**Kick-off: floor scrubber robot with service station and water cart**

Our customer rents cleaning machines to shops, offices and hotels. He wants a robot that sweeps and scrubs at night, then returns to a station that charges, fills, drains and empties it. Few sites have plumbing near the parking place, so a wheeled cart brings clean water and takes dirty water away. Units change site every few weeks, ride in vans, and are handled by people who did not buy them.

Plan for 3,000 sets a year.

The robot must:
- pass a 600 mm gap and turn round on the spot in a 700 mm aisle;
- sweep a path at least 440 mm wide and scrub one at least 300 mm wide;
- carry 8 L of clean and 6 L of waste water;
- clean for 5 hours on a charge, at an average draw of 150 W, and recharge within 2.5 hours;
- travel at 1 m/s, and climb 8 degree ramps with 14 kg of water aboard;
- stop within 0.5 m when stopped by hand or when drive power fails, and stay put on the ramp;
- have its stop button at least 600 mm above the floor;
- weigh no more than 60 kg without water, for two people at a van;
- let a cleaner change brushes and mop cloths without tools.

Station and cart together get a place 1.4 m wide and 0.85 m deep, with a 100 to 240 V socket and an IEC 60320 C14 inlet for the lead. The cart must hold water for two fills and the waste from them, and must not tip on the same ramps.

The set must meet IEC 63327. Floors are wet, with detergent, and indoors.

The works cost should be about €4,000 a set, tooling included. We are a cleaning-machine maker with a sheet-metal shop. We have no stamping press, and final assembly is by hand at benches.

---

**What the floor and the ramp ask**

I budget 53.8 kg for the robot, so it weighs 68 kg with 14 kg of water. On 8 degrees the slope pulls back with 68 × 9.81 × sin 8° = 93 N; rolling adds about 13 N. On 165 mm tyres that is 106 × 0.0825 / 2 = 4.4 N m a wheel.

Five hours at 150 W is 750 Wh. Rental adds kerbs, van floors and shelves hit at speed. I double the static wheel load for these, and hold the battery against 5 g, because it must not break loose in a drop. Upward, 8.2 × 9.81 × 5 = 402 N bends its 40 × 3 mm strap with 201 N × 42 mm, or 141 MPa; S235 yields at 235.

**A circle that turns in the aisle**

| Choice | Taken | Alternative, and why it loses |
|---|---|---|
| Plan | 504 mm circle, wheels on its centre line | A 500 × 600 mm rectangle sweeps a 781 mm circle; the aisle is 700 |
| Wheel drive | Motors inside the hubs | Gear motors 100 mm long beside the wheels leave 364 − 200 = 164 mm for the sweeping roller, which is 218 |
| Scrubbing | Two rollers, turning against each other | One roller under the same 95 N drags the robot with about 48 N at a friction of 0.5 |
| Frame | Folded steel plate | A cast or moulded chassis needs a large tool, against the cost aim |

From the front come side brushes, sweeping roller, mops and dock panel. The brushes reach 245 mm to each side and inward to 49 mm, where the roller takes over. The 330 mm mops nearly fill the circle: the gear cover's corner lies 245 mm from the centre, 4 mm inside the side cover. Mops 30 mm longer would break through it.

Battery and lidar sit in the nose. The tanks flank the dust box in a tall head, which also puts the stop button within reach.

**Keeping the wheels on the ground**

The robot stands on its front castor and the two drive wheels, which carry four fifths of the weight. The rear castors hang 2 mm clear and only stop it tipping back.

At the foot of an 8 degree ramp the castors bridge a hollow about 12 mm deep. Each wheel is therefore on an arm that can drop 18 mm. A spring presses it down with 115 N at rest, and still with 80 N at 12 mm.

The hub motors give 5 N m against the 4.4 needed. Their spring brakes give 2 × 6 / 0.0825 = 145 N without power, which also exceeds the 93 N of the slope.

The wheel stands 35 mm outside its buffer, so 270 N bends the cross shaft with 9.4 N m: 56 MPa in its 12 mm journal, or 112 with the load doubled. Stainless 303 yields at about 240. A 5 g landing on the wheels would give 5 × 56 = 280 MPa, and more at the journal's sharp shoulder, so the shaft must become thicker there or of a stronger steel.

**Sweeping, scrubbing and lifting**

- **Side brushes:** 7.5 W each at 200 rpm is 0.36 N m; the gear motors give 0.9.
- **Sweeping roller:** 20 W at 1,500 rpm is 0.13 N m; a 0.2 N m motor through a 2:1 belt gives 0.4.
- **Mops:** 95 N at a friction of 0.5 on a 28 mm radius takes 1.3 N m for both; the motor gives 1.7 through five gears. The wringing lips take part of the margin, so this has to be tested.
- **Mop lift:** at most 130 N on a 10 mm eccentric is 1.3 N m, or about 1.9 with a sliding friction of 0.2; the self-locking worm motor gives 4. The cam drops 3 mm further than the mops can, so springs and weight set their pressure.

Each roller is wrung by a gutter lip and then sprayed. A vacuum in the waste tank lifts the dirty water out.

**Meeting the station**

Rails leave each tyre 1.5 mm. The water ports' funnels catch a nozzle 5.8 mm off, and the station's panel floats on rubber. Contacts sit above the water ports.

The cost aim decides that robot and station share one dock panel mould, and also the same blower and valve.

**Pieces and processes at 3,000 a year**

| Pieces | Material | Process and what it asks |
|---|---|---|
| Robot frame | S235, mostly 4 mm | Laser and folding, no press tools; M4 threads cut straight into the sheet |
| Cabinet | DC01 and S235 | Laser, folding, welding |
| Wheel arms | Aluminium A380 | Die casting; draft, then milled slot and reamed bores |
| Hoods, duct | 6063-T6 | Extrusions and tube, sawn to length |
| Shafts | Stainless 303 | Turned; roller drives from hexagon bar |
| Gears, lift cam | Stainless | Sintered; constant section |
| Robot covers | PC-ABS | Injection moulding; 3 mm walls with draft |
| Gear case, bearing holders | PA6-GF30 | Injection moulding, then bored seats |
| Robot tanks | HDPE | Blow moulding |
| Cart tanks | HDPE | Rotational moulding, for low tool cost |

Motors, battery, sensors, pumps, valves, castors, bearings, belt and mop sleeves are bought.

**Wires and water kept apart**

Most of the harness runs above the chassis plate and up the middle of the head. Grommets line the three round lead holes in the chassis; the larger openings at mops and tail, and the harness's way up through the upper tray, have only their powder coat. A bare cable would chafe there and short, so the cables wear woven sleeves where they pass. Slack loops serve the wheel arms and the moving mop module. The tanks' outlets lie behind the main board, not over it. Most water hoses fit 6 mm barbs, the dirty-water pick-up a 10 mm one, and the dust hose is 32 mm across.

The stop button opens a contactor for wheels and cleaning motors; the computer stays on.

**Building and looking after it**

Nose, wheel arms, mop module, dock panel and head shell are built at the bench, then fitted to the robot. The covers, tanks and head follow from below upward.

Two thumb screws free the roller from below, one frees each side brush, and the mop cloths peel off. The dust box and waste strainer are reached through the rear hatch. Three screws from below release each side cover.

**Check against the brief**

- **3,000 a year:** not shown. The processes suit it, with no stamped parts of our own, but the folding and assembly hours for 60 sets a week have to be worked out.
- **600 mm gap:** met, 504 mm.
- **700 mm aisle:** met; the brush tips sweep 616 mm. They stand out beyond the body at the front corners and will brush shelf feet.
- **Swept and scrubbed paths:** met, 490 and 330 mm.
- **8 L clean:** missed in use. About 237 cm² × 33.8 cm gives 8.0 L to the brim, with no headroom.
- **6 L waste:** missed in use. It holds about 6.1 L to the brim, with no headroom. Both tanks must grow; how far the head must follow has to be worked out.
- **5 hours at 150 W:** 25.6 V × 30 Ah / 150 W = 5.1 h when new; to be tested, and an aged battery will fall short. So the pack must grow, and its room and charging time be worked out. The 150 W isn't shown either: the mops take 1.33 N m × 52.4 rad/s = 70 W at the shaft, and the budget of 65 + 70 + 15 W leaves out their motor's losses, which must be added before the pack is sized. Water runs out sooner: at the dosing pump's full 150 mL/min, 8 L last 53 minutes, and five hours of scrubbing would take 45 L, more than the cart's 25. The price is that sweeping and scrubbing run one at a time, so a floor needing both takes two passes. The customer must still be asked whether he takes that, and whether he refills the cart at night or lets the dosing fall to 25,000 / 300 = 83 mL/min.
- **Recharge in 2.5 h:** 30 Ah / 15 A = 2 h plus the final taper; to be tested. The larger pack must stay well under 2.5 × 15 = 37.5 Ah, or the charger grow with it.
- **1 m/s:** met on level floors once the ramps are marked; 139 rpm gives 1.2 m/s. Ramps and new sites hold it to 0.5 m/s, to which the customer has yet to agree.
- **8 degree ramp:** torque met. At the full 60 kg and 14 kg of water the slope pulls with 74 × 9.81 × sin 8° = 101 N, and a wheel needs 4.7 N m; the motors give 5 steadily and 12 at their peak. Grip on wet floors, above all at the ramp's foot, to be tested.
- **Stop in 0.5 m:** to be tested. On the level it takes 1.2² / (2 × 145 / 74) = 0.37 m if the tyres grip, and 0.49 m if the brakes take 0.1 s to close. Down the ramp only 145 − 101 = 44 N are left, and full speed would need 1.2 m. The computer therefore holds the speed to 0.5 m/s before a ramp marked on its map, and wherever its tilt sensor finds more than 2 degrees. The robot gains 0.14 m/s before the brakes close, and stops in 0.06 + 0.64² / (2 × 44 / 74) = 0.40 m. The tilt sensor finds an unmarked ramp only once the robot is on it, and from 1 m/s it would then need 0.11 + 1.14² / (2 × 44 / 74) = 1.2 m. On a new site it therefore keeps to 0.5 m/s until the ramps are marked. Elsewhere it drives at 1 m/s at most, so that 2 degrees, where 120 N are left, still give 0.10 + 1.03² / (2 × 120 / 74) = 0.43 m. The 145 N holds it on the ramp; grip on wet floors is to be tested.
- **Collisions:** the bumper has only 4 mm of travel. It senses a touch but cannot absorb a full-speed hit, so the cameras must slow the robot first. When a camera is blind or dead, the computer therefore stops the wheels; when the computer falls silent, the main board opens the contactor. Both are to be tested.
- **Stop button:** met, 666 mm.
- **60 kg:** to be weighed; the 53.8 kg budget leaves 6.2 kg for grips and the larger pack and tanks. Safe lifting is missed, as the robot has no handles. It needs grips for two people; their fixing to the frame and their way through the covers have to be worked out. Its brakes lock the wheels when it is switched off, which would make it awkward to bring to a van. Switched on and on level ground, they open only while both push buttons on the head are held. With a flat battery it has to be carried, at up to 74 kg with full tanks, so the brakes need a hand release.
- **Tool-free brushes and cloths:** missed, for want of a stand. Everything comes off by hand, but only from below, so the robot has to be raised or tipped first, and could fall on the cleaner. The set needs a stand that lifts it level, as a tilted clean tank spills through its vent, and locks; its height and its hold on the frame have to be worked out. The side brushes have thumb screws, and hubs with 0.2 mm of play; pressed on and held by common screws, they would need a screwdriver. Whether the thumb screws stay tight is to be tested. The roller can slide only 12 mm before it meets the frame, so its drive hexagon reaches 10 mm into it; from 16 mm it would have to be tipped off. The grip of the 10 mm is to be tested.
- **Parking place:** met, 1.26 × 0.73 m before the mains plug.
- **Mains:** met, 100 to 240 V charger and C14 inlet.
- **Cart volume:** met. Two fills need 16 L clean and 12 L waste; each tank takes 25 L in use.
- **Cart on ramps:** estimated to tip near 13 degrees with its upper tank brimful and the lower one empty; to be tested. About 34 kg of water 587 mm up and 13 kg of cart 260 mm up have their centre at (34 × 587 + 13 × 260) / 47 = 497 mm. With the swivel castors turned inward the wheels stand 113 mm out on average, and 113 / 497 is the slope of 12.8 degrees. The 6 mm steel base keeps weight low, and reaches 17 mm past the tank on both sides to set the castors 126 mm from the middle; at 104 mm the cart would tip near 10 degrees.
- **IEC 63327:** to be tested.
- **Wet floors with detergent:** not shown. Alkaline detergents attack the bare aluminium mop hood and can craze PC-ABS, so the permitted ones have to be fixed and tried on both.
- **€4,000:** not costed; pieces, tools and assembly have to be priced before release. The shared dock panel, the common blower and the frame without press tools serve it.
- **Hand assembly:** met, with bench-built groups and mostly screws.

**Unsafe to lift or tip as drawn**

The stand, the grips, the brakes' hand release, the stronger cross shaft, the larger tanks and the larger battery pack are not in the model that follows, and hold up its release.

design.py (build123d, millimetres) builds the pieces and their assembly, and ends with product, the parts list, where each made piece names the folder of its shop programs. Its other words: bodies: what moves as one, the first standing still; joins: how the copies of a body hold; joints: a tree, each at 0 in the pose drawn; stops: copies that meet at the end of a range; couples: gears, screws, belts and cables; followers: pushed along until they touch; springs: their two ends; cables: drawn only; order: each copy with the way it comes from, and how far; show: about six seconds of the product at work; yearly: how many are made in a year; spec: the ratings, loads, sizes and flows of such a product; drives: what moves each axis; tools: tool points with their payload. Part 1 of 5:

FILE: design.py
"""C3 floor scrubber robot on its service station, with the water cart. The robot faces -y; its centre is the origin."""
import math
from functools import cache

from build123d import *


ADD, CUT, KEEP = Mode.ADD, Mode.SUBTRACT, Mode.INTERSECT
X, Y, Z = Vector(1, 0, 0), Vector(0, 1, 0), Vector(0, 0, 1)
SIDES = (-1, 1)
WALL = 3  # moulded covers
COVE = WALL / 2  # radius of their inside corners
DRAFT = math.tan(math.radians(1))
SHEET, BEND_R = 4, 4  # the steel frame; an M4 thread in it is one diameter long
CLEAR = {3: 3.4, 4: 4.5, 5: 5.5, 6: 6.6}  # clearance holes; a tapped hole has its thread's size
PITCH = {3: 0.5, 4: 0.7, 5: 0.8, 6: 1, 8: 1.25}
EDGE_BREAK = 0.3  # on cut edges that a hand meets
FLOOR = 3  # top of the floor plate, on which the robot stands


def rect(u0, u1, v0, v1, r=0, r_top=None):
    r_top = r if r_top is None else r_top
    return [(u0, v0, r), (u1, v0, r), (u1, v1, r_top), (u0, v1, r_top)]


def centred(w, h, r=0, u=0, v=0):
    return rect(u - w / 2, u + w / 2, v - h / 2, v + h / 2, r)


# Base
BASE_Z, BASE_R = 42, 252  # lower edge
RIM_Z, RIM_R = 238, 249  # where the wall turns in
LIP_Z, LIP_R = 252, 221
BUMPER_ANGLE, BUMPER_TRAVEL, SEAM_Y, SEAM_GAP = 84, 4, -30, 6  # it meets its stops on the frame before the seam shuts
BAND_Z, STRIP_Z, BAND_ANGLE, INLAY = (65, 107), (50, 61), 81, 2.1
EYE_Z, EYE_W, EYE_H, EYE_MOUTH_W, EYE_MOUTH_H = 134, 72, 30, 101, 55
SLIT_Z, SLIT_W, SLIT_H = 167, 46, 7
PORT_Z, PORT_D, PORT_ANGLES = 187, 7, (-43.5, 0, 43.5)
PIN_X, PIN_Z, PIN_BOSS_Y = 148, 210, -169  # the bumper's guide pins
DOOR_Z, DOOR_END_X = (48, 162), 72
GRILLE_Y, GRILLE_OPEN_Y, GRILLE_Z, GRILLE_PITCH, GRILLE_SLOTS = (-20, 66), 17, 140, 5.4, 4
SIDE_EYE_Y, SIDE_EYE_Z = (-18, -6), (69, 89)
DECK_Z, PLINTH_Z = 245, 279
DECK_GATE, PAN_GATE, GATE_ROOM, GATE_SINK = (44, 0, PLINTH_Z), (-44, 0, PLINTH_Z), 10, 0.8  # deck and pan each have a pocket for the scar of the other's gate
BAND_ROOM = 0.4  # more gap over the band, for the scar of its gate
CHASSIS_Z = 155  # underside of the chassis plate
CHASSIS_TOP = CHASSIS_Z + SHEET
DOOR_SCREWS = [(207, 104), (150, 178), (92, 213)]  # driven from below
POSTS = [(s * x, y) for s in SIDES for x, y in ((160, -52), (128, 112))]
PLINTH = [(-190, -76, 25), (190, -76, 25), (190, 70, 60), (125, 164, 30), (-125, 164, 30), (-190, 70, 60)]
LIDAR_Y, LIDAR_D = -160, 70
REAR_EYE_Y, REAR_EYE_Z, REAR_EYE_D, REAR_EYE_SPAN = 222, 178, 22, 42  # the camera that watches behind and homes on the dock

# Head: height, half width, front, rear, fullness in front and behind
HEAD_ROWS = [(300, 229, 234, 216, 2, 2), (367, 212, 204, 187, 2.35, 2.1), (434, 194, 176, 159, 3, 2.25), (501, 176, 152, 131, 4.1, 2.5), (568, 158, 131, 103, 5.5, 2.9), (635, 140, 113, 75, 7, 3.5)]
SHOULDER_ROWS = [HEAD_ROWS[-1], (643, 135, 110, 71, 7, 3.5), (651, 128, 107, 65, 7, 3.5), (658, 120, 104, 58, 7, 3.5)]
PAN_ROW, PAN_BLEND = (PLINTH_Z, 218, 222, 205, 2, 2), (290, 226, 230.5, 213, 2, 2)
HEAD_Z, CROWN_Z, TOP_Z = HEAD_ROWS[0][0], SHOULDER_ROWS[-1][0], 665
BACK_LEAN = 15.5
BACK = Plane((0, 167, HEAD_Z), x_dir=-X, z_dir=Y.rotate(Axis.X, BACK_LEAN))  # the flat back
HATCH_W, HATCH_TOP_W, HATCH_V, SWITCH_V = 216, 156, (26, 300), 330  # the main switch is within reach in the dock
NOTCH_Z, NOTCH_TOP_W, NOTCH_FOOT_W, NOTCH_DEPTH = 308, 52, 78, 30
FACE_LEAN = 12
FACE = Plane((0, -158, 554), x_dir=X, z_dir=(-Y).rotate(Axis.X, -FACE_LEAN))
GLASS_W, GLASS_H, GLASS_R, GLASS_T = 196, 148, 24, 2
BEZEL_W, BEZEL_LOW, BEZEL_HIGH, BROW_HIGH, BEZEL_DEPTH, BEZEL_R = 212, -79, 99, 115, 17, 28
SURROUND_W, CHIN_V, CHIN_R = 246, -117, 44
SEAM_LAND = 1  # the surround ends in a land
WINDOW_LEAN, WINDOW_W = 16, -34  # the shell's window flares forward about that depth, which gives its sides 3 degrees of draft
CAMERA_V, CAMERA_W, CAMERA_H = 86, 72, 18
SCREEN_W, SCREEN_H = 156, 100  # 7 inch panel
FACE_SCREWS, FACE_PEGS = ([(s * 38, v) for s in SIDES] for v in (65, -65))  # the screws are driven through the rear hatch
MAST_W = -42  # front of the mast, behind the glass
CROWN_SCREWS = [(s * 66, y) for s in SIDES for y in (-70, 14)]
CROWN_PADS = [(s * 66, -28) for s in SIDES]
STOP_Y, BUTTON_X, BUTTON_Y = -16, 29, -52
CROWN_WINDOW = [(-46, BUTTON_Y - 14, 10), (46, BUTTON_Y - 14, 10), (46, STOP_Y + 22, 10), (-46, STOP_Y + 22, 10)]

# Station
CAB_X, CAB_FRONT, CAB_BACK, CAB_R, CAB_T = 293, 148, 436, 44, 1.5
CAB_LOW, CAB_HIGH = FLOOR, 716
CAB_BAND_TOP, CAB_BAND_FRONT, CAB_BAND_SIDE, CAB_BAND_STEP = 723, 680, 705, (213, 288)
CAB_LID_Z = (728, 739)
LIGHT_W, LIGHT_H, LIGHT_Z = 78, 4, 699
GRIP_Y, GRIP_Z, GRIP_OUT = (231, 362), (611, 642), 26
BAY_X, BAY_R, BAY_SPLIT, BAY_TOP, BAY_CORNER, BAY_SLOPE, BAY_BEVEL = 223, 268, 236, 388, 24, 41, 18
PLATE_X, PLATE_FRONT, PLATE_BACK, PLATE_R, PLATE_RAMP = 221, -290, 300, 20, 14

# Water cart
CART_LEFT, CART_RIGHT, CART_Y, CART_W = -867, -348, 280, 280
CART_LOW, CART_SPLIT, CART_HIGH = 93, 454, 720
CART_NOSE_R, CART_HEEL_R, CART_EDGE_R, CART_WALL = 62, 46, 8, 4
FLUTE_X, FLUTE_PITCH, FLUTES, FLUTE_R, FLUTE_Z = -833, 19.7, 13, 5, (120, 688)
DISH_X, DISH_D, DISH_DEPTH, DISH_BEAD, CAP_D, CAP_H = -566, 176, 16, 3, 70, 20
FILLER_D, FILLER_Z = 96, 711  # the collar on which the cap stands
POCKET_W, POCKET_TOP, POCKET_DEPTH = 146, 576, 24
HANDLE_D, HANDLE_SPAN, HANDLE_LEG, HANDLE_R, HANDLE_LEAN = 34, 216, 96, 36, 45

# Frame and running gear
POST_L = PLINTH_Z - WALL - CHASSIS_TOP
FRAME_X, FRAME_Y, FRAME_FLANGE = 121, (-125, 24), 23
FRAME_SCREWS, STRAP_SCREWS = ([(s * 138, y) for s in SIDES for y in ys] for ys in ((-32, 14), (-114, -92)))
TRAY_Z, TRAY_BACK, TAB_Y = 58, -84, -208
TRAY_SCREWS = [(-116, 84), (-95, 84)]
WHEEL_X, WHEEL_D, WHEEL_W, AXLE_D = 203, 165, 42, 14
AXLE_Z = FLOOR + WHEEL_D / 2
PIVOT_Y, PIVOT_D, ARM_HUB_X, ARM_WEB_X, ARM_END_X = -70, 12, (126.2, 168), (152, 160), 180
STOP_AT, STOP_HOLE, STOP_LEAD, SHOULDER_D, SHOULDER_L = (PIVOT_Y - 22, AXLE_Z + 36), 21, 6, 8, 40  # the hole lies STOP_LEAD degrees round from the screw
STOP_HOLE_AT = tuple(Vector(PIVOT_Y, AXLE_Z) + (Vector(STOP_AT) - Vector(PIVOT_Y, AXLE_Z)).rotate(Axis.Z, STOP_LEAD))[:2]
ARM_DROP = STOP_LEAD + round(math.degrees(2 * math.asin((STOP_HOLE - SHOULDER_D) / 4 / math.dist(STOP_AT, (PIVOT_Y, AXLE_Z)))), 2)
SPRING_X, SPRING_SEAT, BUFFER_D, BUFFER_H = 168, AXLE_Z + 13, 15, 8
SEAT_WALL, SEAT_H, SEAT_PLAY = 2, 7, 0.6  # the wheel spring's upper seat; its lower end stands round the buffer
SPRING_TOP = CHASSIS_Z - SEAT_WALL
AXLE_FLATS, AXLE_PLAY, CLAMP_T, CLAMP_GAP, CLAMP_X, CLAMP_PITCH = 12, 0.1, 6, 0.5, 167, 23  # a plate clamps the axle's flats into a slot of the arm
CLAMP_Z = AXLE_Z - AXLE_FLATS / 2 - CLAMP_T
# The robot stands on its front castor and on the arms' buffers, so the drive wheels carry four fifths of its weight, however full it is.
# Where the castors bridge a hollow, such as the foot of a ramp, springs of 115 N keep the wheels down through 18 mm.
# The lift springs and the module's weight press the mops down with 95 N.
SPRINGS = {"wheel": (2, 20, 9, 93, SPRING_TOP - SPRING_SEAT), "lift": (1.5, 17, 13, 102, 59), "bumper": (0.8, 11, 6, 27, 20)}  # wire, outside, coils, free, fitted
GUIDE_X, GUIDE_H = WHEEL_X - WHEEL_W / 2 - 3, 12  # the dock's rails leave each tyre 1.5 mm
CASTORS, CASTOR_D, CASTOR_TRAIL, CASTOR_PITCH = [(0, -170), (-45, 203), (45, 203)], 40, 14, 32
TAIL_CLEAR = 2  # the rear castors stand clear of a level floor, and only keep the robot from tipping back
TAIL_Z = TRAY_Z + TAIL_CLEAR
REAR_Y, REAR_SCREWS = 231, [(-45, 214), (45, 214)]
LUG_Y, GUIDE_PITCH = -146, 26
GUIDES = {"lift": (12.2, 18, 44, 4), "bumper": (8.6, 14, 20, 3)}  # bore, outside, length, flange; the bumper tips in its guides when it is hit low
BUMPER_STOPS, BUMPER_STOP_L = [(s * x, y, z) for s in SIDES for x, y, z in ((42, TAB_Y - SHEET, 102), (170, LUG_Y, 218))], 20
BATTERY_W, BATTERY_Y, BATTERY_TOP, PAD = 220, (-203, -83), 231, 2
BATTERY_PADS = [(s * 70, y, z) for s in SIDES for y, z in ((-168, TRAY_Z + SHEET), (-103, TRAY_Z + SHEET), (-103, BATTERY_TOP - PAD))]
STRAP_T, LIDAR_EARS = 3, [(-42, LIDAR_Y), (42, LIDAR_Y)]
WHEEL_LEAD, DRY_LEAD = (168, 22), (-28, -60)  # where the motors' cables come through the chassis
LEAD_WAYS = [(s * WHEEL_LEAD[0], WHEEL_LEAD[1]) for s in SIDES] + [DRY_LEAD]
LEAD_HOLE, HOSE_HOLE, LOOM_HOLE = 14, 24, 36  # for grommets
CLIFFS, WHEEL_CLIFFS, REAR_CLIFF = [(-72, -192), (72, -192)], [(-189, -118), (189, -118)], [(0, 204)]

# Brushes
BRUSH_X, BRUSH_Y, BRUSH_R, BRUSH_ARMS, BRUSH_TURN = 147, -150, 98, 6, (15, 43)
BRUSH_PLAY = 0.2  # of the hub on its shaft, so that a hand can pull it off
DRY_Y, DRY_D, DRY_L, DRY_VANES = -15, 62, 218, 6
CLEARANCE = 15  # of frames and dry hood over the floor
SWEEP = 1  # vanes and brush tips reach this far below the floor, and bend
DRY_Z = FLOOR + DRY_D / 2 - SWEEP
DRY_PORTS, HOLDER_SCREWS = [(-30, 27), (30, 27)], [(-19, 0), (19, 0)]
HEX, JOURNAL, FLAT, BEARING_D, BEARING_W = 10, 8, 7, 22, 7  # 608 bearings
TIGHT, SLIP = 0.08, 0.08  # interference of a press fit in plastic; play of a bonded hub
BELT_PITCH, PULLEY_TEETH, BELT_CENTRES, PULLEY_X, BELT_W = 3, (16, 32), 67.1, -131, 9  # HTD 3M, 207 long
DUCT_D, DUCT_FOOT, DUCT_TOP, DUST_HOSE, EMPTYING_V = 32, DRY_Z + 36, 279, 32, 50  # the dust leaves by as wide a way as it came in

# Mop module, drawn in y and z about the line between its rollers
MOP_D, MOP_L, MOP_Y, MOP_GAP, LIFT, SPRAY_D = 56, 330, 100, 64, 20, 0.8
OVERTRAVEL = 3  # the cam drops this much further than the floor, so that the springs press the mops
MOP_Z = FLOOR + MOP_D / 2 + LIFT - OVERTRAVEL
HOOD_X, HOOD_PORTS, HOOD_ROOF, HOOD_TOP = MOP_L / 2 + 0.5, [(-56, 27), (56, 27)], 31.5, 44
MODULE, DRIVE_TEETH, IDLER_TEETH, GEAR_W, GEAR_X = 1.5, 20, 26, BEARING_W, 169
IDLER_U, MESH = MODULE * IDLER_TEETH / 2, MODULE * (DRIVE_TEETH + IDLER_TEETH) / 2
IDLER_V = math.sqrt(MESH**2 - (MOP_GAP / 2 - IDLER_U) ** 2)
GEARS = [(-MOP_GAP / 2, 0), (-IDLER_U, IDLER_V), (IDLER_U, IDLER_V), (MOP_GAP / 2, 0), (-IDLER_U, IDLER_V + MESH)]  # front mop, idlers, rear mop, motor
TEETH = [DRIVE_TEETH, IDLER_TEETH, IDLER_TEETH, DRIVE_TEETH, DRIVE_TEETH]
MESHES = [(0, 1), (1, 2), (2, 3), (1, 4)]
SKID_V = -20  # the end plates run 8 mm over the floor, and rise at 30 degrees to both ends
SKID = [(-66, -3.5, 6), (-37.4, SKID_V, 18), (37.4, SKID_V, 18), (66, -3.5, 6)]
GEAR_CASE = [*SKID, (66, 40, 12), (6, 91.5, 24), (-47, 91.5, 24), (-66, 40, 12)]
CASE_X = GEAR_X + GEAR_W + 0.5
ROD_X, ROD_U, ROD_D, ROD_STUD, HOSE_X = 60, 18, 12, 12, -96
CAM_Z, CAM_D, CAM_Y, LIFT_FACE = 191, 40, MOP_Y + ROD_U, 137
YOKE_Z = CAM_Z + LIFT / 2 + CAM_D / 2
ROD_L = YOKE_Z - MOP_Z - HOOD_TOP
LIFT_FEET, LIFT_SCREWS = [(-14, 154), (34, 154)], [(x, CAM_Z + z) for x in (-12, 30) for z in (-13, 13)]

# Units on the chassis: centre, turn, length, width, height, distance between the ears
UNITS = {"driver": ((-89, 2), 90, 124, 76, 32, 136), "contactor": ((158, 64), 90, 44, 30, 42, 56), "air pump": ((-158, 64), 90, 48, 34, 44, 60), "dosing pump": ((-82, 162), 0, 48, 34, 34, 60),
         "drain valve": ((-154, 124), 90, 24, 24, 30, 36), "fill valve": ((154, 124), 90, 24, 24, 30, 36), "dosing valve": ((124, 152), 90, 24, 24, 30, 36)}
BOARD_AT, BOARD_W, BOARD_L, BOARD_T, STANDOFF = (88, 5), 80, 150, 1.6, 10
BOARD_HOLES = [(s * x, y) for s in SIDES for x, y in ((32, -68), (22, 0), (32, 68))]
SOCKETS = {"computer": (-34, -51), "driver": (-34, -36), "dry motor": (-34, -21), "blower": (-34, -3), "stop": (-34, 11), "air pump": (-34, 21), "drain valve": (-34, 31), "dosing pump": (-34, 41), "levels": (-34, 53),
           "right brush": (34, -57), "right sensors": (34, -44), "drive rail": (33, -2), "coil": (34, 16), "bumper": (34, 29), "fill valve": (34, 42), "dosing valve": (34, 52),
           "battery": (-20, -69), "left brush": (-9, -69), "left sensors": (4, -69), "sonars": (19, -69), "lift motor": (-12, 69), "mop motor": (10, 69)}
BLOWER_Y, BLOWER_D, BLOWER_H, BLOWER_EARS = 58, 88, 108, [(-36, -36), (36, 36)]

# Inside the head
UPPER_Z = PLINTH_Z + WALL
UPPER_TOP = UPPER_Z + SHEET
DRAIN_X, DRAIN_Y, BARB_HOLE, PICKUP_HOLE = 90, 97, 6, 10  # the tanks' outlets lie behind the boards, over the chassis' hose ways
SHAFTS = [rect(-27, 27, -40, 86, 20), rect(-22, 22, -70, -48, 8), rect(-80, 80, 116, 157, 10), *[centred(26, 26, 12, s * DRAIN_X, DRAIN_Y) for s in SIDES]]
MAST_FEET, SPEAKER_Y, SPEAKER_SPAN, COMPUTER_V = [(x, -88) for x in (-34, 0, 34)], -128, 62, -140
SPEAKER_WINDOW = centred(36, 30, 12, 0, SPEAKER_Y)  # it speaks down into the lidar's slot
TANK_Z, TANK_ROOF, TANK_WALL, TANK_PARTING, TANK_TOPS = UPPER_TOP, 630, 3, 104, {"clean": 630, "waste": 496}
TANK_FOOT = [(51, -185), (TANK_PARTING, -187), (188, -112), (217, -10), (198, 83), (138, 157), (TANK_PARTING, 160), (51, 127)]  # hoses rise in the cut corner
TANK_CROWN = [(51, -80), (TANK_PARTING, -82), (127, -70), (132, -10), (127, 36), (116, 54), (TANK_PARTING, 60), (51, 35)]
TANK_FEET, PROBE_AT, PROBE_HOLE = [(TANK_PARTING, -128), (TANK_PARTING, 56)], (TANK_PARTING, -38), 12
TANK_PORTS = {"clean": [(72, 4), (100, 24)], "waste": [(108, 76)]}  # filler and overflow; air pump
NECK_AT, NECK_D = (TANK_PARTING, 18), 80  # the waste tank is rinsed through this, by the hatch
BOXES = {"robot": (98, -40, 92, 228), "station": (200, -52, 128, 200)}  # width, front, back, height
BOX_INLETS, BOX_SOCKETS = {"robot": DUCT_D, "station": DUST_HOSE}, {"robot": DUCT_D + 8, "station": DUST_HOSE}  # a foam seal takes up the duct's lean
BOX_WALL, GASKET, BOX_SCREWS = 3, 2, [(s * 36, y) for s in SIDES for y in (-24, 22)]

# Dock panels, drawn about their middle
DOCK_Z, DOCK_W, DOCK_H = 105, 142, 114
DOCK_SCREWS, DOCK_DUST, DOCK_LINK = [(a * 60, b * 30) for a in SIDES for b in SIDES], (0, -8), (0, 22)
DOCK_WATER, DOCK_PINS = ([(-38, v), (38, v)] for v in (-18, 18))  # the contacts lie above the water
PORT_L, FUNNEL_D, FLOAT_L = 21, 18, 15  # the funnels catch the nozzles from 5.8 mm off, and the station's panel follows on rubber mounts
DOCK_WINDOW, DOCK_OPENING = [(-73, 46), (73, 46), (73, 164), (-73, 164)], rect(-52, 52, 73, 139, 6)
ROBOT_DOCK_Y, STATION_DOCK_Y = REAR_Y + SHEET + WALL, BAY_R - FLOAT_L

# Inside the cabinet
GRIP_SCREWS = [(sum(GRIP_Y) / 2 + s * 35, 624) for s in SIDES]
BACK_SCREWS = [(s * 279, z) for s in SIDES for z in (40, 360, 680)]
BACK_VENT, BACK_VENTS, VENT_PITCH, VENT_SLOTS = (90, 5, 2), [(-196, 436), (0, 320), (-196, 620)], 12, 5  # a slot's length, width and corner
CAB_HOSES, SHELF_WAY, EARTH_AT, BACK_EARTH_AT = [(270, 360), (384, 380)], (150, 390), (-122, 380), (-80, 490)
PLATE_SCREWS, DOCK_FEET = [(-160, 282), (160, 282)], [(-50, 308), (50, 308)]
PLATE_PLAY = 1.5  # each way, in the second screw's slot: the floor plate shrinks and grows more than the steel base
PRESS_NUTS = {3: (4.5, 5.5, 3), 4: (5.5, 7, 3.2)}  # hexagon press-in nuts for thin sheet: hole, across flats, height
CAB_PLATE, CAB_FEET, SHELF_Z = 2, [(s * 256, y) for s in SIDES for y in (186, 378)], 420
STATION_BOX_Y, BAY_SCREWS, BAY_GATES = 275, (28, 200, 259), (182, 272)
STATION_UNITS = {"charger": ((-196, 296), 90, 200, 110, 60, 214), "fill pump": ((152, 370), 0, 110, 60, 60, 124), "drain pump": ((-152, 370), 0, 110, 60, 60, 124),
                 "supply valve": ((150, 306), 0, *UNITS["fill valve"][2:])}
DOCK_BOARD_AT, DOCK_BOARD_W, DOCK_BOARD_L = (196, 300), 70, 100
DOCK_BOARD_HOLES = [(a * 29, b * 44) for a in SIDES for b in SIDES]
DOCK_SOCKETS = {"charger": (-12, -42), "light": (12, -43), "contacts": (-28, -4), "blower": (-29, 24), "fill pump": (-16, 43), "drain pump": (0, 43), "level": (16, 43),
                "supply valve": (-14, 20), "link": (30, -3), "waste level": (30, 25)}
INLET_AT, INLET = (-196, 520), centred(47.5, 27.5, 2)  # IEC 60320 C14 inlet with switch and fuse

# The cart's castors
CART_CASTORS = [(x, s * 126) for x in (-792, -448) for s in SIDES]  # wide enough for a brimful upper tank on a ramp
CART_BASE_T, CART_BOSSES, CART_BOSS_H = 6, [(x, s * 40) for x in (-740, -500) for s in SIDES], 12  # a steel plate carries the castors, so that the tank's floor stays whole
CART_WHEEL_D, CART_TRAIL, CART_PITCH = 63, 27, (50, 44)
CART_BOLTS = [(x + a * CART_PITCH[0] / 2, y + b * CART_PITCH[1] / 2) for x, y in CART_CASTORS for a in SIDES for b in SIDES]
CART_PORTS = [(CART_RIGHT, 48, 420, 12), (CART_RIGHT, -40, 432, BARB_HOLE), (CART_RIGHT, 40, 116, 20), (CART_RIGHT, 12, 380, 16)]  # waste inlet, vent, drain cock and float switch
CLEAN_OUT, CLEAN_OUT_D = (-500, CART_W / 2, 370), 100  # on the side toward the wall


# Features. join, cut, keep, holes and flange act on the part that is being built; the others return shapes, planes or points.

def outline(corners, on=Plane.XY):
    """A face through (u, v) or (u, v, corner radius)."""
    face = Face(Wire.make_polygon([c[:2] for c in corners]))
    for c in corners:
        if len(c) > 2 and c[2]:
            face = face.fillet_2d(c[2], [face.vertices().sort_by_distance((*c[:2], 0))[0]])
    return on * face


def both_sides(half):
    return half + [(-c[0], *c[1:]) for c in half[::-1]]


def plan(z):
    return Plane.XY.offset(z)


def side(x):
    """The plane at x, drawn in y and z."""
    return Plane.YZ.offset(x)


def front(y):
    """The plane at y, drawn in x and z."""
    return Plane.XZ.offset(-y)


def slab(corners, on, way):
    return Solid.extrude(outline(corners, on), way)


def taper(*sections):
    """A drafted solid through (corners, plane) pairs."""
    return Solid.make_loft([outline(*s).outer_wire() for s in sections], ruled=True)


def brick(x0, x1, y0, y1, z0, z1):
    return Solid.make_box(abs(x1 - x0), abs(y1 - y0), abs(z1 - z0), Plane((min(x0, x1), min(y0, y1), min(z0, z1))))


def rod(d, at, way, d_end=None):
    """A cylinder or cone from a point along a vector."""
    on = Plane(Vector(at), z_dir=way)
    return Solid.make_cylinder(d / 2, way.length, on) if d_end is None else Solid.make_cone(d / 2, d_end / 2, way.length, on)


def pin(d, at, way):
    """A moulded boss: d at its root, with draft."""
    return rod(d, at, way, d - 2 * DRAFT * way.length)


def turned(profile, axis=Axis.Z, angle=360):
    """A solid of revolution from (radius, height) corners."""
    face = outline(profile, Plane.XZ)
    body = Solid.revolve(face, angle, Axis.Z)
    return body if axis == Axis.Z else body.moved(Location(Plane(axis.position, z_dir=axis.direction)))


def join(*solids):
    add(list(solids))


def cut(*solids):
    add(list(solids), mode=CUT)


def keep(solid):
    add(solid, mode=KEEP)


def holes(d, points, way):
    """Holes through the points, as far each way as the vector is long."""
    cut(*[rod(d, Vector(p) - way, way * 2) for p in points])


def bend(a, b, out, up, angle=90, t=SHEET, r=BEND_R):
    """A bend that starts on the edge a to b of the sheet's inner face, runs on along out and turns toward up."""
    a, b = Vector(a), Vector(b)
    return Solid.revolve(Face(Wire.make_polygon([a, b, b - up * t, a - up * t])), angle, Axis(a + up * r, out.cross(up)))


def flange(a, b, out, up, height, t=SHEET, r=BEND_R, corner=4):
    """A square bend with its leg, which ends at that height over the inner face."""
    a, b = Vector(a), Vector(b)
    along = (b - a).normalized()
    on = Plane(a + out * r, x_dir=along, z_dir=along.cross(up))
    join(bend(a, b, out, up, 90, t, r), slab(rect(0, (b - a).length, r, height, 0, corner), on, out * t))


def hollow(outer, room):
    """The wall between two bodies that stand on one plane; it is open underneath."""
    (foot, *skin), (mouth, *lining) = (body.faces().sort_by(Axis.Z) for body in (outer, room))
    return Solid(Shell([*skin, *lining, Face(foot.outer_wire(), [mouth.outer_wire()])])).fix()


def eased(body, way, r=COVE):
    """The body with the edges of its end that way rounded."""
    return body.fillet(r, body.faces().sort_by(Axis((0, 0, 0), way))[-1].edges())


def root(d, at, way, r=COVE):
    """The fillet round the foot of a boss of that diameter."""
    return turned([(d / 2 - 0.3, -0.1), (d / 2 + r + 0.1, -0.1), (d / 2 + r + 0.1, 0), (d / 2, 0, r), (d / 2 - DRAFT * 2 * r, 2 * r), (d / 2 - 0.3, 2 * r)]).moved(Plane(Vector(at), z_dir=way).location)


def at_z(points, z):
    return [(x, y, z) for x, y in points]


def hexagon(flats):
    return [(flats / math.sqrt(3) * math.cos(k * math.pi / 3), flats / math.sqrt(3) * math.sin(k * math.pi / 3)) for k in range(6)]


def mirrored(part):
    with BuildPart() as other:
        add(part.mirror(Plane.YZ))
    return other.part


# The robot's base

def base_r(z):
    return BASE_R + (RIM_R - BASE_R) * (z - BASE_Z) / (RIM_Z - BASE_Z)


def front_arc(profile, half_angle):
    return turned(profile, angle=2 * half_angle).rotate(Axis.Z, -90 - half_angle)


def recess(span):
    low, high = span
    return front_arc([(base_r(low) - INLAY, low), (BASE_R + 2, low), (BASE_R + 2, high), (base_r(high) - INLAY, high)], BAND_ANGLE)


def inlay(span, proud):
    """A strip for that recess; its edges are drafted both ways."""
    edge = [(0.1 - INLAY, 0.4), (-0.7, 0.2), (proud, 0.3)]
    return front_arc([(base_r(z) + out, z + s * gap) for z, s in zip(span, (1, -1)) for out, gap in edge[::s]], BAND_ANGLE - 0.1)


def oval(w, h, z):
    return centred(w, h, h / 2 - 0.5, 0, z)


def eye_funnel(shrink):
    return taper((oval(EYE_MOUTH_W - 2 * shrink, EYE_MOUTH_H - 2 * shrink, EYE_Z), front(-BASE_R)), (oval(EYE_W + 6 - 2 * shrink, EYE_H + 6 - 2 * shrink, EYE_Z), front(-BASE_R + 14)))


def base_drum(inset=0.0):
    return turned([(0, BASE_Z), (BASE_R - inset, BASE_Z), (RIM_R - inset, RIM_Z), (0, RIM_Z)])


def port_at(angle, depth):
    return Vector(0, depth - base_r(PORT_Z), PORT_Z).rotate(Axis.Z, angle)


def make_bumper():
    step = BAND_Z[1] + 2
    with BuildPart() as bumper:
        join(front_arc([(BASE_R - WALL - 1, BASE_Z), (BASE_R, BASE_Z, 1.5), (RIM_R, RIM_Z, 4), (LIP_R, LIP_Z), (LIP_R, LIP_Z - WALL - 0.3), (RIM_R - WALL, RIM_Z - 2, 1.5),
                        (base_r(step + 6) - WALL, step + 6), (base_r(step) - WALL - 1, step)], BUMPER_ANGLE))
        keep(brick(-300, 300, -300, SEAM_Y - SEAM_GAP, 0, 300))
        join(eye_funnel(-4.5) & base_drum(2))
        fillet(bumper.edges(Select.NEW), COVE)
        cut(recess((BAND_Z[0], BAND_Z[1] + BAND_ROOM)), recess(STRIP_Z))
        cut(eye_funnel(0) - brick(-60, 60, -BASE_R + 11, 0, 0, RIM_Z), slab(oval(EYE_W, EYE_H, EYE_Z), front(-BASE_R), Y * 20))
        cut(taper((oval(SLIT_W + 2, SLIT_H + 2, SLIT_Z), front(-BASE_R)), (oval(SLIT_W - 3, SLIT_H - 3, SLIT_Z), front(-BASE_R + 8))))
        cut(*[rod(PORT_D + 0.4, port_at(a, 0) - Y * 6, Y * 16, PORT_D - 0.4) for a in PORT_ANGLES])
        for s in SIDES:
            join(rod(13, (s * PIN_X, PIN_BOSS_Y, PIN_Z), -Y * 40, 14) & base_drum(1))
            fillet(bumper.edges(Select.NEW), WALL / 4)
            cut(rod(7, (s * PIN_X, PIN_BOSS_Y, PIN_Z), -Y * 12), pin(7, (s * PIN_X, PIN_BOSS_Y - 12, PIN_Z), -Y * 30) & base_drum(2.6))  # for an M6 insert
        for x, y, z in BUMPER_STOPS:  # bosses that land on the frame's stops
            end = (x, y - BUMPER_STOP_L - BUMPER_TRAVEL, z)
            join(rod(9, end, -Y * 20, 9.7) & base_drum(2.6))
            fillet(bumper.edges(Select.NEW), WALL / 4)
            cut(pin(5, end, -Y * 20) & base_drum(4))
    return bumper.part


def make_sensor_band():
    with BuildPart() as band:
        join(inlay(BAND_Z, 0))
    return band.part


def make_rub_strip():
    with BuildPart() as strip:
        join(inlay(STRIP_Z, 0.1))
    return strip.part


def door_blank():
    low, high = DOOR_Z
    with BuildPart() as door:
        join(turned([(base_r(low) - WALL, low), (base_r(low), low, 1), (base_r(high), high, 1), (222, high), (222, CHASSIS_TOP), (base_r(high) - WALL, CHASSIS_TOP, 1.2)], angle=100).rotate(Axis.Z, -15))
        keep(brick(DOOR_END_X, 300, SEAM_Y, 300, 0, 200))
        cut(brick(200, 232, -40, 70, CHASSIS_Z, 170))  # clears the wheel
        holes(4, at_z(DOOR_SCREWS, high), Z * 5)  # for M3 inserts
    return door.part


def door_openings():
    """Exhaust slots, which run on as grooves, and the wall sensor's window."""
    rows = [GRILLE_Z + k * GRILLE_PITCH for k in range(GRILLE_SLOTS)]
    slots = [slab(rect(GRILLE_Y[0], GRILLE_OPEN_Y, z - 1.4, z + 1.4, 1), side(244), X * 20) for z in rows]
    grooves = [turned([(base_r(z) - 0.8, z - 1.4), (264, z - 1.4), (264, z + 1.4), (base_r(z) - 0.8, z + 1.4)], angle=15) & brick(200, 270, GRILLE_OPEN_Y - 2, GRILLE_Y[1], 0, 200) for z in rows]
    return [*slots, *grooves, slab(rect(*SIDE_EYE_Y, *SIDE_EYE_Z, 2), side(244), X * 20)]


@cache
def make_flank_right():
    with BuildPart() as door:
        add(door_blank())
        cut(*door_openings())
    return door.part


def make_flank_left():
    return mirrored(make_flank_right())


def grown(corners, by):
    """A convex outline, counter-clockwise, moved outward."""
    out = []
    for p, c, n in zip([corners[-1], *corners], corners, [*corners[1:], corners[0]]):
        a, b = (Vector(c[:2]) - Vector(p[:2])).normalized().cross(Z), (Vector(n[:2]) - Vector(c[:2])).normalized().cross(Z)
        v = Vector(c[:2]) + (a + b) * (by / (1 + a.dot(b)))
        out.append((v.X, v.Y, max(c[2] + by, 0.5) if len(c) > 2 and c[2] else 0))
    return out


def plinth(inset, low):
    return eased(taper((grown(PLINTH, 1.5 - inset), plan(low)), (grown(PLINTH, -inset), plan(PLINTH_Z - inset))), Z, COVE + WALL - inset)


def gate_pocket(gate, way):
    return rod(GATE_ROOM + 2, gate, way * GATE_SINK, GATE_ROOM)


def deck_skirt(inset, low):
    rim = [(base_r(low) - inset, low), (RIM_R - inset, RIM_Z - inset * 0.6, 4 - inset), (LIP_R + 2 - inset * 0.3, LIP_Z - 1 - inset, inset / 2), (LIP_R - 3 - inset, DECK_Z - inset)]
    return turned([(0, low), *rim, (0, DECK_Z - inset)]) & brick(-300, 300, SEAM_Y - inset, 300, 0, 300)


def deck_moulding():
    """The floor of the lidar slot with the dark rear cover, and the plinth that carries the head."""
    with BuildPart() as deck:
        join(deck_skirt(0, DOOR_Z[1] + 0.5), rod(2 * LIP_R - 2, (0, 0, DECK_Z - WALL), Z * WALL))
        cut(deck_skirt(WALL, DOOR_Z[1] - 1))
        join(plinth(0, DECK_Z - 1))
        fillet(deck.faces().filter_by(Plane.XY).sort_by_distance((0, LIDAR_Y, DECK_Z))[0].inner_wires()[0].edges(), COVE)
        cut(plinth(WALL, DECK_Z - WALL - 1))
        cut(*[slab(w, plan(PLINTH_Z - 5), Z * 10) for w in SHAFTS], gate_pocket(PAN_GATE, -Z))
        holes(CLEAR[6], at_z(POSTS, PLINTH_Z), Z * 5)
        holes(LIDAR_D + 2, [(0, LIDAR_Y, DECK_Z)], Z * 5)
    return deck.part


def make_deck():
    with BuildPart() as deck:
        add(deck_moulding())
        holes(REAR_EYE_D, [(0, base_r(REAR_EYE_Z), REAR_EYE_Z)], Y * 6)
    return deck.part


# The head

def head_section(row, inset=0.0, lift=0.0):
    z, half, ahead, behind, n_ahead, n_behind = row
    points = []
    for k in range(48):
        c, s = math.sin(k * math.pi / 24), math.cos(k * math.pi / 24)
        depth, n = (behind, n_behind) if s > 0 else (ahead, n_ahead)
        r = (abs(c) ** n + abs(s) ** n) ** (-1 / n)
        points.append((-(half - inset) * r * c, (depth - inset) * r * s, z + lift))
    return Wire([Edge.make_spline(points, periodic=True, parameters=list(range(49)))])


def behind_back(inset):
    return slab(centred(600, 1000), BACK.offset(-inset), BACK.z_dir * 200)


@cache
def head_body(inset=0.0):
    """The head's outer shape, or with an inset the room inside it."""
    cone = Solid.make_loft([head_section(r, inset * 1.04) for r in HEAD_ROWS])
    shoulder = Solid.make_loft([head_section(r, inset * 1.04, -inset * k / 3) for k, r in enumerate(SHOULDER_ROWS)])
    return (cone + shoulder) - behind_back(inset)


def head_front(x, z):
    """The y of the head's front."""
    rows = HEAD_ROWS + SHOULDER_ROWS[1:]
    a, b = next(((a, b) for a, b in zip(rows, rows[1:]) if z <= b[0]), rows[-2:])
    _, half, ahead, _, n, _ = (p + (q - p) * (z - a[0]) / (b[0] - a[0]) for p, q in zip(a, b))
    return -ahead * (1 - min(abs(x) / half, 0.98) ** n) ** (1 / n)


def notch(grow=0.0):
    foot, top = NOTCH_FOOT_W / 2 + grow + 3, NOTCH_TOP_W / 2 + grow
    return [(-foot, PLINTH_Z - 6), (foot, PLINTH_Z - 6), (top, NOTCH_Z + grow, 6 + grow), (-top, NOTCH_Z + grow, 6 + grow)]


def notch_cutter(grow=0.0):
    back = NOTCH_DEPTH - PAN_ROW[2] + grow
    return slab(notch(grow), front(-250), Y * 100) & slab([(-260, 270), (back + 0.5, 270), (back - 2.5, 320), (-260, 320)], side(-60), X * 120)


def face_opening():
    half = lambda w: BEZEL_W / 2 + 1 + (w - WINDOW_W) * math.tan(math.radians(WINDOW_LEAN))
    return taper(*[(both_sides([(half(w), BEZEL_LOW - 1, BEZEL_R), (half(w) + 0.5, 125)]), FACE.offset(w)) for w in (MAST_W - 1, 0)])


HATCH_OPENING = both_sides([(HATCH_W / 2, HATCH_V[0], 12), (HATCH_TOP_W / 2, HATCH_V[1], 12)])
HATCH_SCREWS = [(0, HATCH_V[0] - 9), (0, HATCH_V[1] + 9)]


def head_moulding():
    with BuildPart() as shell:
        add(hollow(head_body(), head_body(WALL)))
        crown = [slab(CROWN_WINDOW, plan(CROWN_Z - 5), Z * 10), *[rod(CLEAR[4], p, Z * 10) for p in at_z(CROWN_SCREWS, CROWN_Z - 5)]]
        cut(face_opening(), slab(HATCH_OPENING, BACK.offset(-WALL - 0.5), Y * 20), notch_cutter(2.2), *crown)
    return shell.part


def make_head_shell():
    with BuildPart() as shell:
        add(head_moulding())
        holes(4, [BACK.from_local_coords(p) for p in HATCH_SCREWS], BACK.z_dir * 5)  # for M3 inserts
        holes(12.2, [BACK.from_local_coords((0, SWITCH_V))], BACK.z_dir * 5)
    return shell.part


def pan_body(inset):
    back = BACK.origin.Y - inset
    return Solid.make_loft([head_section(PAN_ROW, inset * 0.6, inset), head_section(PAN_BLEND, inset * 0.9, inset / 3), head_section(HEAD_ROWS[0], inset * 1.15)]) - slab([(back - 2, 270), (260, 270), (260, 310), (back + 0.6, 310)], side(-250), X * 500)


def pan_rib(angle):
    """Stands up inside the shell's foot and centres it"""
    _, half, ahead, behind, *_ = HEAD_ROWS[0]
    r = 1 / math.hypot(math.cos(math.radians(angle)) / half, math.sin(math.radians(angle)) / (behind if angle > 0 else ahead))
    low, high = PLINTH_Z + 2, HEAD_Z + 5
    blade = slab([(r - 16, low), (r - 11.5, low), (r - 4.6, PAN_BLEND[0]), (r - 2, HEAD_Z - 0.5), (r - 3.6, HEAD_Z - 0.5), (r - 5.8, high), (r - 15, high)], front(-2), Y * 4)
    return (blade & slab([(-1.3, low), (1.3, low), (0.9, high), (-0.9, high)], side(r - 20), X * 20)).rotate(Axis.Z, angle)


def make_head_pan():
    """The rounded underside of the head."""
    with BuildPart() as pan:
        add(pan_body(0))
        cut(eased(pan_body(WALL), -Z, WALL))
        cut(notch_cutter(2.2), *[slab(w, plan(PLINTH_Z - 5), Z * 10) for w in SHAFTS], gate_pocket(DECK_GATE, Z))
        cut(*[slab(centred(4, 24, 1.5, x, SPEAKER_Y), plan(PLINTH_Z), Z * WALL) for x in range(-14, 15, 7)])  # speaker grille
        join(*[pan_rib(a) for a in (-128, -52, 35, 145)])
        holes(6, at_z(MAST_FEET, PLINTH_Z), Z * 5)
        holes(CLEAR[6], at_z(POSTS, PLINTH_Z), Z * 5)
    return pan.part


LINER_FRONT = [(-PAN_ROW[2] + 2, PLINTH_Z), (-HEAD_ROWS[0][2] + 2, HEAD_Z), (-HEAD_ROWS[0][2] + 7, NOTCH_Z + 4)]


def make_notch_liner():
    """The black hood through which the lidar's window is wiped."""
    with BuildPart() as liner:
        add(notch_cutter(2.1))
        cut(eased(notch_cutter(), Y, 1.1))
        keep(slab([(-180, PLINTH_Z), *LINER_FRONT, (-180, NOTCH_Z + 4)], side(-60), X * 120))
    return liner.part


def surround_sections():
    """From the bezel's rim out to the seam with the shell, down one side of the face, under the chin and up the other."""
    rim_u, rim_v, rim_r = BEZEL_W / 2 + 0.8, BEZEL_LOW - 0.8, BEZEL_R + 0.8
    seam_u = SURROUND_W / 2
    stations = [((u * (rim_u - rim_r), rim_v, -1), (u * (seam_u - CHIN_R), CHIN_V)) for u in (0, 0.33, 0.67)]
    for a in (math.radians(k * 22.5) for k in range(5)):
        stations.append(((rim_u - rim_r + rim_r * math.sin(a), rim_v + rim_r - rim_r * math.cos(a), -1), (seam_u - CHIN_R + CHIN_R * math.sin(a), CHIN_V + CHIN_R - CHIN_R * math.cos(a))))
    stations += [((rim_u, v, w), (seam_u - narrow, v + rise)) for v, w, narrow, rise in ((-24, -1, 0, -14), (4, -1, 0, -6), (32, -1, 1, 0), (60, -1, 1, 0), (82, -2, 2, 0), (98, -6, 5, 0), (110, -16, 11, 0))]
    stations = [((-r[0], *r[1:]), (-s[0], s[1])) for r, s in stations[:0:-1]] + stations
    sections = []
    for rim, seam in stations:
        w = 0
        for _ in range(8):
            p = FACE.from_local_coords((*seam, w))
            w += p.Y - head_front(p.X, p.Z)
        a, c = Vector(rim), Vector(*seam, w + SEAM_LAND)
        out = Vector(c.X - a.X, c.Y - a.Y, 0).normalized()
        b = a + out * 2.5
        slope = (c - b).normalized()
        under = out * slope.Z - Z * slope.dot(out)
        heel = c + under * 2.6 + slope * (-5 * slope.Z - 1.6)
        sections.append([a, b, c, c + (out * 0.05 - Z) * (c.Z - heel.Z + 0.5), heel, a - Z * 2.4])
    return sections


def surround_blank():
    return Solid.make_loft([Wire.make_polygon(s) for s in surround_sections()])


def surround_seat():
    return FACE.to_local_coords(head_body(-0.1))


def make_surround():
    """The silver rim that blends the face into the shell; drawn in the face's plane."""
    with BuildPart() as surround:
        add(surround_blank())
        cut(surround_seat())
    return surround.part


def bezel_body(inset):
    half = BEZEL_W / 2 - inset
    return taper((rect(-half - 0.6, half + 0.6, BEZEL_LOW - 0.6 + inset, BROW_HIGH - inset * 1.4, BEZEL_R - inset, 12 - inset), plan(-BEZEL_DEPTH)),
                 (rect(-half, half, BEZEL_LOW + inset, BEZEL_HIGH - inset * 0.4, BEZEL_R - inset, 26 - inset), plan(-inset)))


def camera_scoop(grow):
    low, high = GLASS_H / 2 + 1 - grow, CAMERA_V + CAMERA_H / 2 + 2 + grow
    return taper(([(-92 - grow, low), (92 + grow, low), (52 + grow, high, 12), (-52 - grow, high, 12)], plan(0.01 - grow)),
                 ([(-74 - grow, low + 1), (74 + grow, low + 1), (44 + grow, high - 1, 12), (-44 - grow, high - 1, 12)], plan(-4 - grow)))


BEZEL_CORES = at_z(FACE_PEGS, MAST_W + 2) + at_z(FACE_SCREWS, MAST_W + 20)  # how deep the bosses are cored from the front


def make_face_bezel():
    """Holds glass, screen and camera; drawn in the face's plane."""
    with BuildPart() as bezel:
        add(bezel_body(0))
        cut(eased(bezel_body(WALL), Z))
        join(taper((centred(GLASS_W + 3, GLASS_H + 3, GLASS_R), plan(-1)), (centred(GLASS_W + 2, GLASS_H + 2, GLASS_R), plan(-5))), camera_scoop(2) & bezel_body(1))
        join(*[pin(10, (u, v, -4), Z * (MAST_W + 4)) for u, v in FACE_SCREWS + FACE_PEGS], *[rod(6.2, (u, v, MAST_W), -Z * SHEET, 5) for u, v in FACE_PEGS])
        join(*[root(10, (u, v, -5), -Z) for u, v in FACE_SCREWS + FACE_PEGS])
        cut(slab(centred(GLASS_W + 0.6, GLASS_H + 0.6, GLASS_R), plan(-GLASS_T), Z * 5), camera_scoop(0))
        cut(slab(centred(SCREEN_W, SCREEN_H, 2), plan(-8), Z * 10), slab(centred(CAMERA_W, CAMERA_H - 2, 3, 0, CAMERA_V), plan(-8), Z * 10))
        cut(*[rod(6.8, (u, v, -1), Z * (floor + 1), 6) for u, v, floor in BEZEL_CORES], *[rod(3.5, (u, v, MAST_W), Z * 21, 3.1) for u, v in FACE_SCREWS])
    return bezel.part


def top_body(inset):
    return taper((rect(-108 + inset, 108 - inset, -117 + inset, 54 - inset, 6, 36 - inset), plan(CROWN_Z)),
                 (rect(-102 + inset * 0.6, 102 - inset * 0.6, -116 + inset, 44 - inset * 0.6, 6, 32 - inset), plan(TOP_Z - inset)))


def make_top_panel():
    with BuildPart() as panel:
        add(top_body(0))
        cut(eased(top_body(WALL), Z))
        cut(slab(rect(-82, 82, -84, 22, 14), plan(TOP_Z - 0.6), Z * 2))
        holes(22.3, [(0, STOP_Y, TOP_Z)], Z * 5)
        holes(12.2, [(s * BUTTON_X, BUTTON_Y, TOP_Z) for s in SIDES], Z * 5)
        holes(3, [(0, BUTTON_Y, TOP_Z)], Z * 5)  # microphone
    return panel.part


def make_hatch():
    """Rear service lid: the bag box lifts out through it, and the waste tank's lid and strainer lie behind it"""
    low, high = HATCH_V
    with BuildPart() as hatch:
        corners = [(-HATCH_W / 2 - 8, low - 18, 20), (HATCH_W / 2 + 8, low - 18, 20), (HATCH_TOP_W / 2 + 5, high + 18, 20), (-HATCH_TOP_W / 2 - 5, high + 18, 20)]
        join(taper((corners, plan(0)), (grown(corners, -0.1), plan(2.5))))
        join(*[taper((centred(110, 1.6, 0, 0, v), plan(0)), (centred(108, 1.3, 0, 0, v), plan(-3))) for v in range(low + 15, high, 40)])
        holes(CLEAR[3], at_z(HATCH_SCREWS, 0), Z * 5)
    return hatch.part


# The station

def cabinet_plan(grow=0.0):
    return rect(-CAB_X - grow, CAB_X + grow, CAB_FRONT - grow, CAB_BACK + grow, CAB_R + grow, max(3 + grow, 0.6))

def bay_mouth(grow=0.0):
    return rect(-BAY_X - grow, BAY_X + grow, -10, BAY_TOP + grow, 0, BAY_CORNER + grow)


def make_cabinet_skin():
    inner = CAB_R - CAB_T
    with BuildPart() as skin:
        join(brick(-CAB_X + CAB_R, CAB_X - CAB_R, CAB_FRONT, CAB_FRONT + CAB_T, CAB_LOW, CAB_HIGH))
        for s in SIDES:
            x = s * (CAB_X - CAB_R)
            join(bend((x, CAB_FRONT + CAB_T, CAB_LOW), (x, CAB_FRONT + CAB_T, CAB_HIGH), X * s, Y, 90, CAB_T, inner))
            join(brick(s * CAB_X, s * (CAB_X - CAB_T), CAB_FRONT + CAB_R, CAB_BACK - 2 * CAB_T - 1.5, CAB_LOW, CAB_HIGH))
            edge = (s * (CAB_X - CAB_T), CAB_BACK - 2 * CAB_T - 1.5)
            flange((*edge, CAB_LOW), (*edge, CAB_HIGH), Y, X * -s, 22, CAB_T, 1.5, 0)
        cut(slab(bay_mouth(), front(CAB_FRONT - 1), Y * 4))
        cut(slab(centred(LIGHT_W + 30, 14, 2, 0, LIGHT_Z), front(CAB_FRONT - 1), Y * 4))
        holes(CLEAR[4], [(s * CAB_X, y, z) for s in SIDES for y, z in GRIP_SCREWS], X * 3)
        holes(PRESS_NUTS[3][0], [(x, CAB_BACK - CAB_T, z) for x, z in BACK_SCREWS], Y * 3)
        holes(HOSE_HOLE, [(-CAB_X, y, z) for y, z in CAB_HOSES], X * 3)
    return skin.part


def band_ring(grow, low, high, lean):
    return taper((cabinet_plan(grow + lean), plan(low)), (cabinet_plan(grow), plan(high)))


def band_step():
    y0, y1 = CAB_BAND_STEP
    return slab([(y0, 670), (y0, CAB_BAND_FRONT), (y1 - 10, CAB_BAND_SIDE, 30), (480, CAB_BAND_SIDE + 3.5), (480, 670)], side(-340), X * 680)


def make_cabinet_band():
    with BuildPart() as band:
        join(band_ring(2.5, CAB_BAND_FRONT, CAB_BAND_TOP, 0.6))
        cut(band_ring(0.1, CAB_BAND_FRONT - 1, CAB_HIGH, 0.5), taper((cabinet_plan(-2), plan(CAB_HIGH - 1)), (cabinet_plan(-2.1), plan(CAB_BAND_TOP - WALL))))
        cut(slab(band_opening(), plan(CAB_HIGH), Z * 10), band_step())
        cut(slab(centred(LIGHT_W, LIGHT_H, 1.5, 0, LIGHT_Z), front(CAB_FRONT - 5), Y * 6))
    return band.part


def band_opening(grow=0.0):
    return grown(rect(-CAB_X + 22, CAB_X - 22, CAB_FRONT + 22, CAB_BACK - 34, 24, 8), grow)


def lid_rib(corners, low):
    high = CAB_LID_Z[1] - WALL + 0.5
    return taper((grown(corners, -0.2), plan(low)), (corners, plan(high))) - taper((grown(corners, -1.7), plan(low)), (grown(corners, -1.9), plan(high)))


def make_cabinet_lid():
    low, high = CAB_LID_Z
    with BuildPart() as lid:
        join(taper((cabinet_plan(-0.5), plan(low)), (cabinet_plan(2.5), plan(high - 3)), (cabinet_plan(0.5), plan(high))))
        cut(taper((cabinet_plan(-1.8), plan(low - 1)), (cabinet_plan(-1.95), plan(high - WALL))))
        join(lid_rib(cabinet_plan(-9), CAB_BAND_TOP), lid_rib(band_opening(-0.2), CAB_BAND_TOP - 5))  # one stands on the band, the other drops into it
    return lid.part


def grip_body(inset):
    (y0, y1), (z0, z1) = GRIP_Y, GRIP_Z
    r = 3.5 - inset / 2
    return taper((rect(y0 + inset, y1 - inset, z0 + inset, z1 - inset, r), side(0)), (rect(y0 + 9 + inset, y1 - 9 - inset, z0 + 0.6 + inset, z1 - 6 - inset, r), side(GRIP_OUT - inset)))


def make_grip():
    with BuildPart() as grip:
        add(grip_body(0))
        cut(eased(grip_body(WALL), X))
        for y, z in GRIP_SCREWS:
            join(pin(8.5, (GRIP_OUT - WALL, y, z), X * (WALL - GRIP_OUT)))
            join(root(8.5, (GRIP_OUT - WALL, y, z), -X, WALL / 4))
            cut(rod(3.4, (0, y, z), X * (GRIP_OUT - 3), 2.9))
    return grip.part


def bay_room(inset):
    """The recess that the robot backs into: a drum round its centre under a sloping roof."""
    roof = Plane((0, CAB_FRONT, BAY_TOP), x_dir=X, z_dir=Z.rotate(Axis.X, -BAY_SLOPE)).offset(inset)
    drum = rod(2 * (BAY_R + inset), (0, 0, -20), Z * 800) - slab(centred(900, 1400), roof, roof.z_dir * 500)
    return eased(drum, Z, COVE + inset) & slab(bay_mouth(inset), front(CAB_FRONT - 5), Y * 200)


def bay_liner(low, high):
    back = CAB_FRONT + CAB_T
    with BuildPart() as liner:
        join(bay_room(WALL) & brick(-300, 300, back, 300, low, high), slab(bay_mouth(16), front(back), Y * WALL) & brick(-300, 300, 0, 300, low, high))
        behind_flange = liner.edges().filter_by(GeomType.LINE).filter_by_position(Axis.Y, back + WALL - 0.1, back + WALL + 0.1)
        fillet([e for e in behind_flange if abs(e.center().X) < BAY_X + WALL and e.center().Z < BAY_TOP + WALL], COVE)
        cut(bay_room(0))
        holes(CLEAR[4], [(0, BAY_R, z) for z in BAY_SCREWS], Y * 5)
    return liner.part


def make_bay_hood():
    with BuildPart() as hood:
        add(bay_liner(BAY_SPLIT + 0.3, BAY_TOP + 20))
        cut(rod(2 * BAY_R + 2.4, (0, 0, BAY_SPLIT), Z * BAY_BEVEL, 2 * BAY_R - 0.1))
    return hood.part


def make_bay_wall():
    with BuildPart() as wall:
        add(bay_liner(CAB_FLOOR, BAY_SPLIT))
        cut(slab(DOCK_WINDOW, front(240), Y * 40))
    return wall.part


def make_floor_plate():
    with BuildPart() as plate:
        corners = rect(-PLATE_X, PLATE_X, PLATE_FRONT, PLATE_BACK, PLATE_R, 10)
        join(taper((corners, plan(0)), (grown(corners, -0.1), plan(1.2)), (rect(2 - PLATE_X, PLATE_X - 2, PLATE_FRONT + PLATE_RAMP, PLATE_BACK - 2, PLATE_R - 2, 8), plan(FLOOR))))
        rail = shifted([(1.5, -10), (1.5, 35), (-1.5, 35), (-1.5, -10), (-9.5, -48), (-6.5, -48)], (GUIDE_X, 0))  # wheel guides that lead in by 8 mm
        guide = taper((rail, plan(FLOOR - 1)), (grown(rail, -0.25), plan(FLOOR + GUIDE_H)))
        join(guide, guide.mirror(Plane.YZ))
        fixed, sliding = (Vector(p) for p in PLATE_SCREWS)
        cut(countersunk(3, fixed, -Z), sunk_slot(3, sliding, -Z, PLATE_PLAY))
    return plate.part


# The water cart; drawn about its middle plane

HEEL = Vector(CART_LEFT + CART_HEEL_R, 0, CART_HIGH - CART_HEEL_R)
HANDLE_WAY = Z.rotate(Axis.Y, -HANDLE_LEAN)
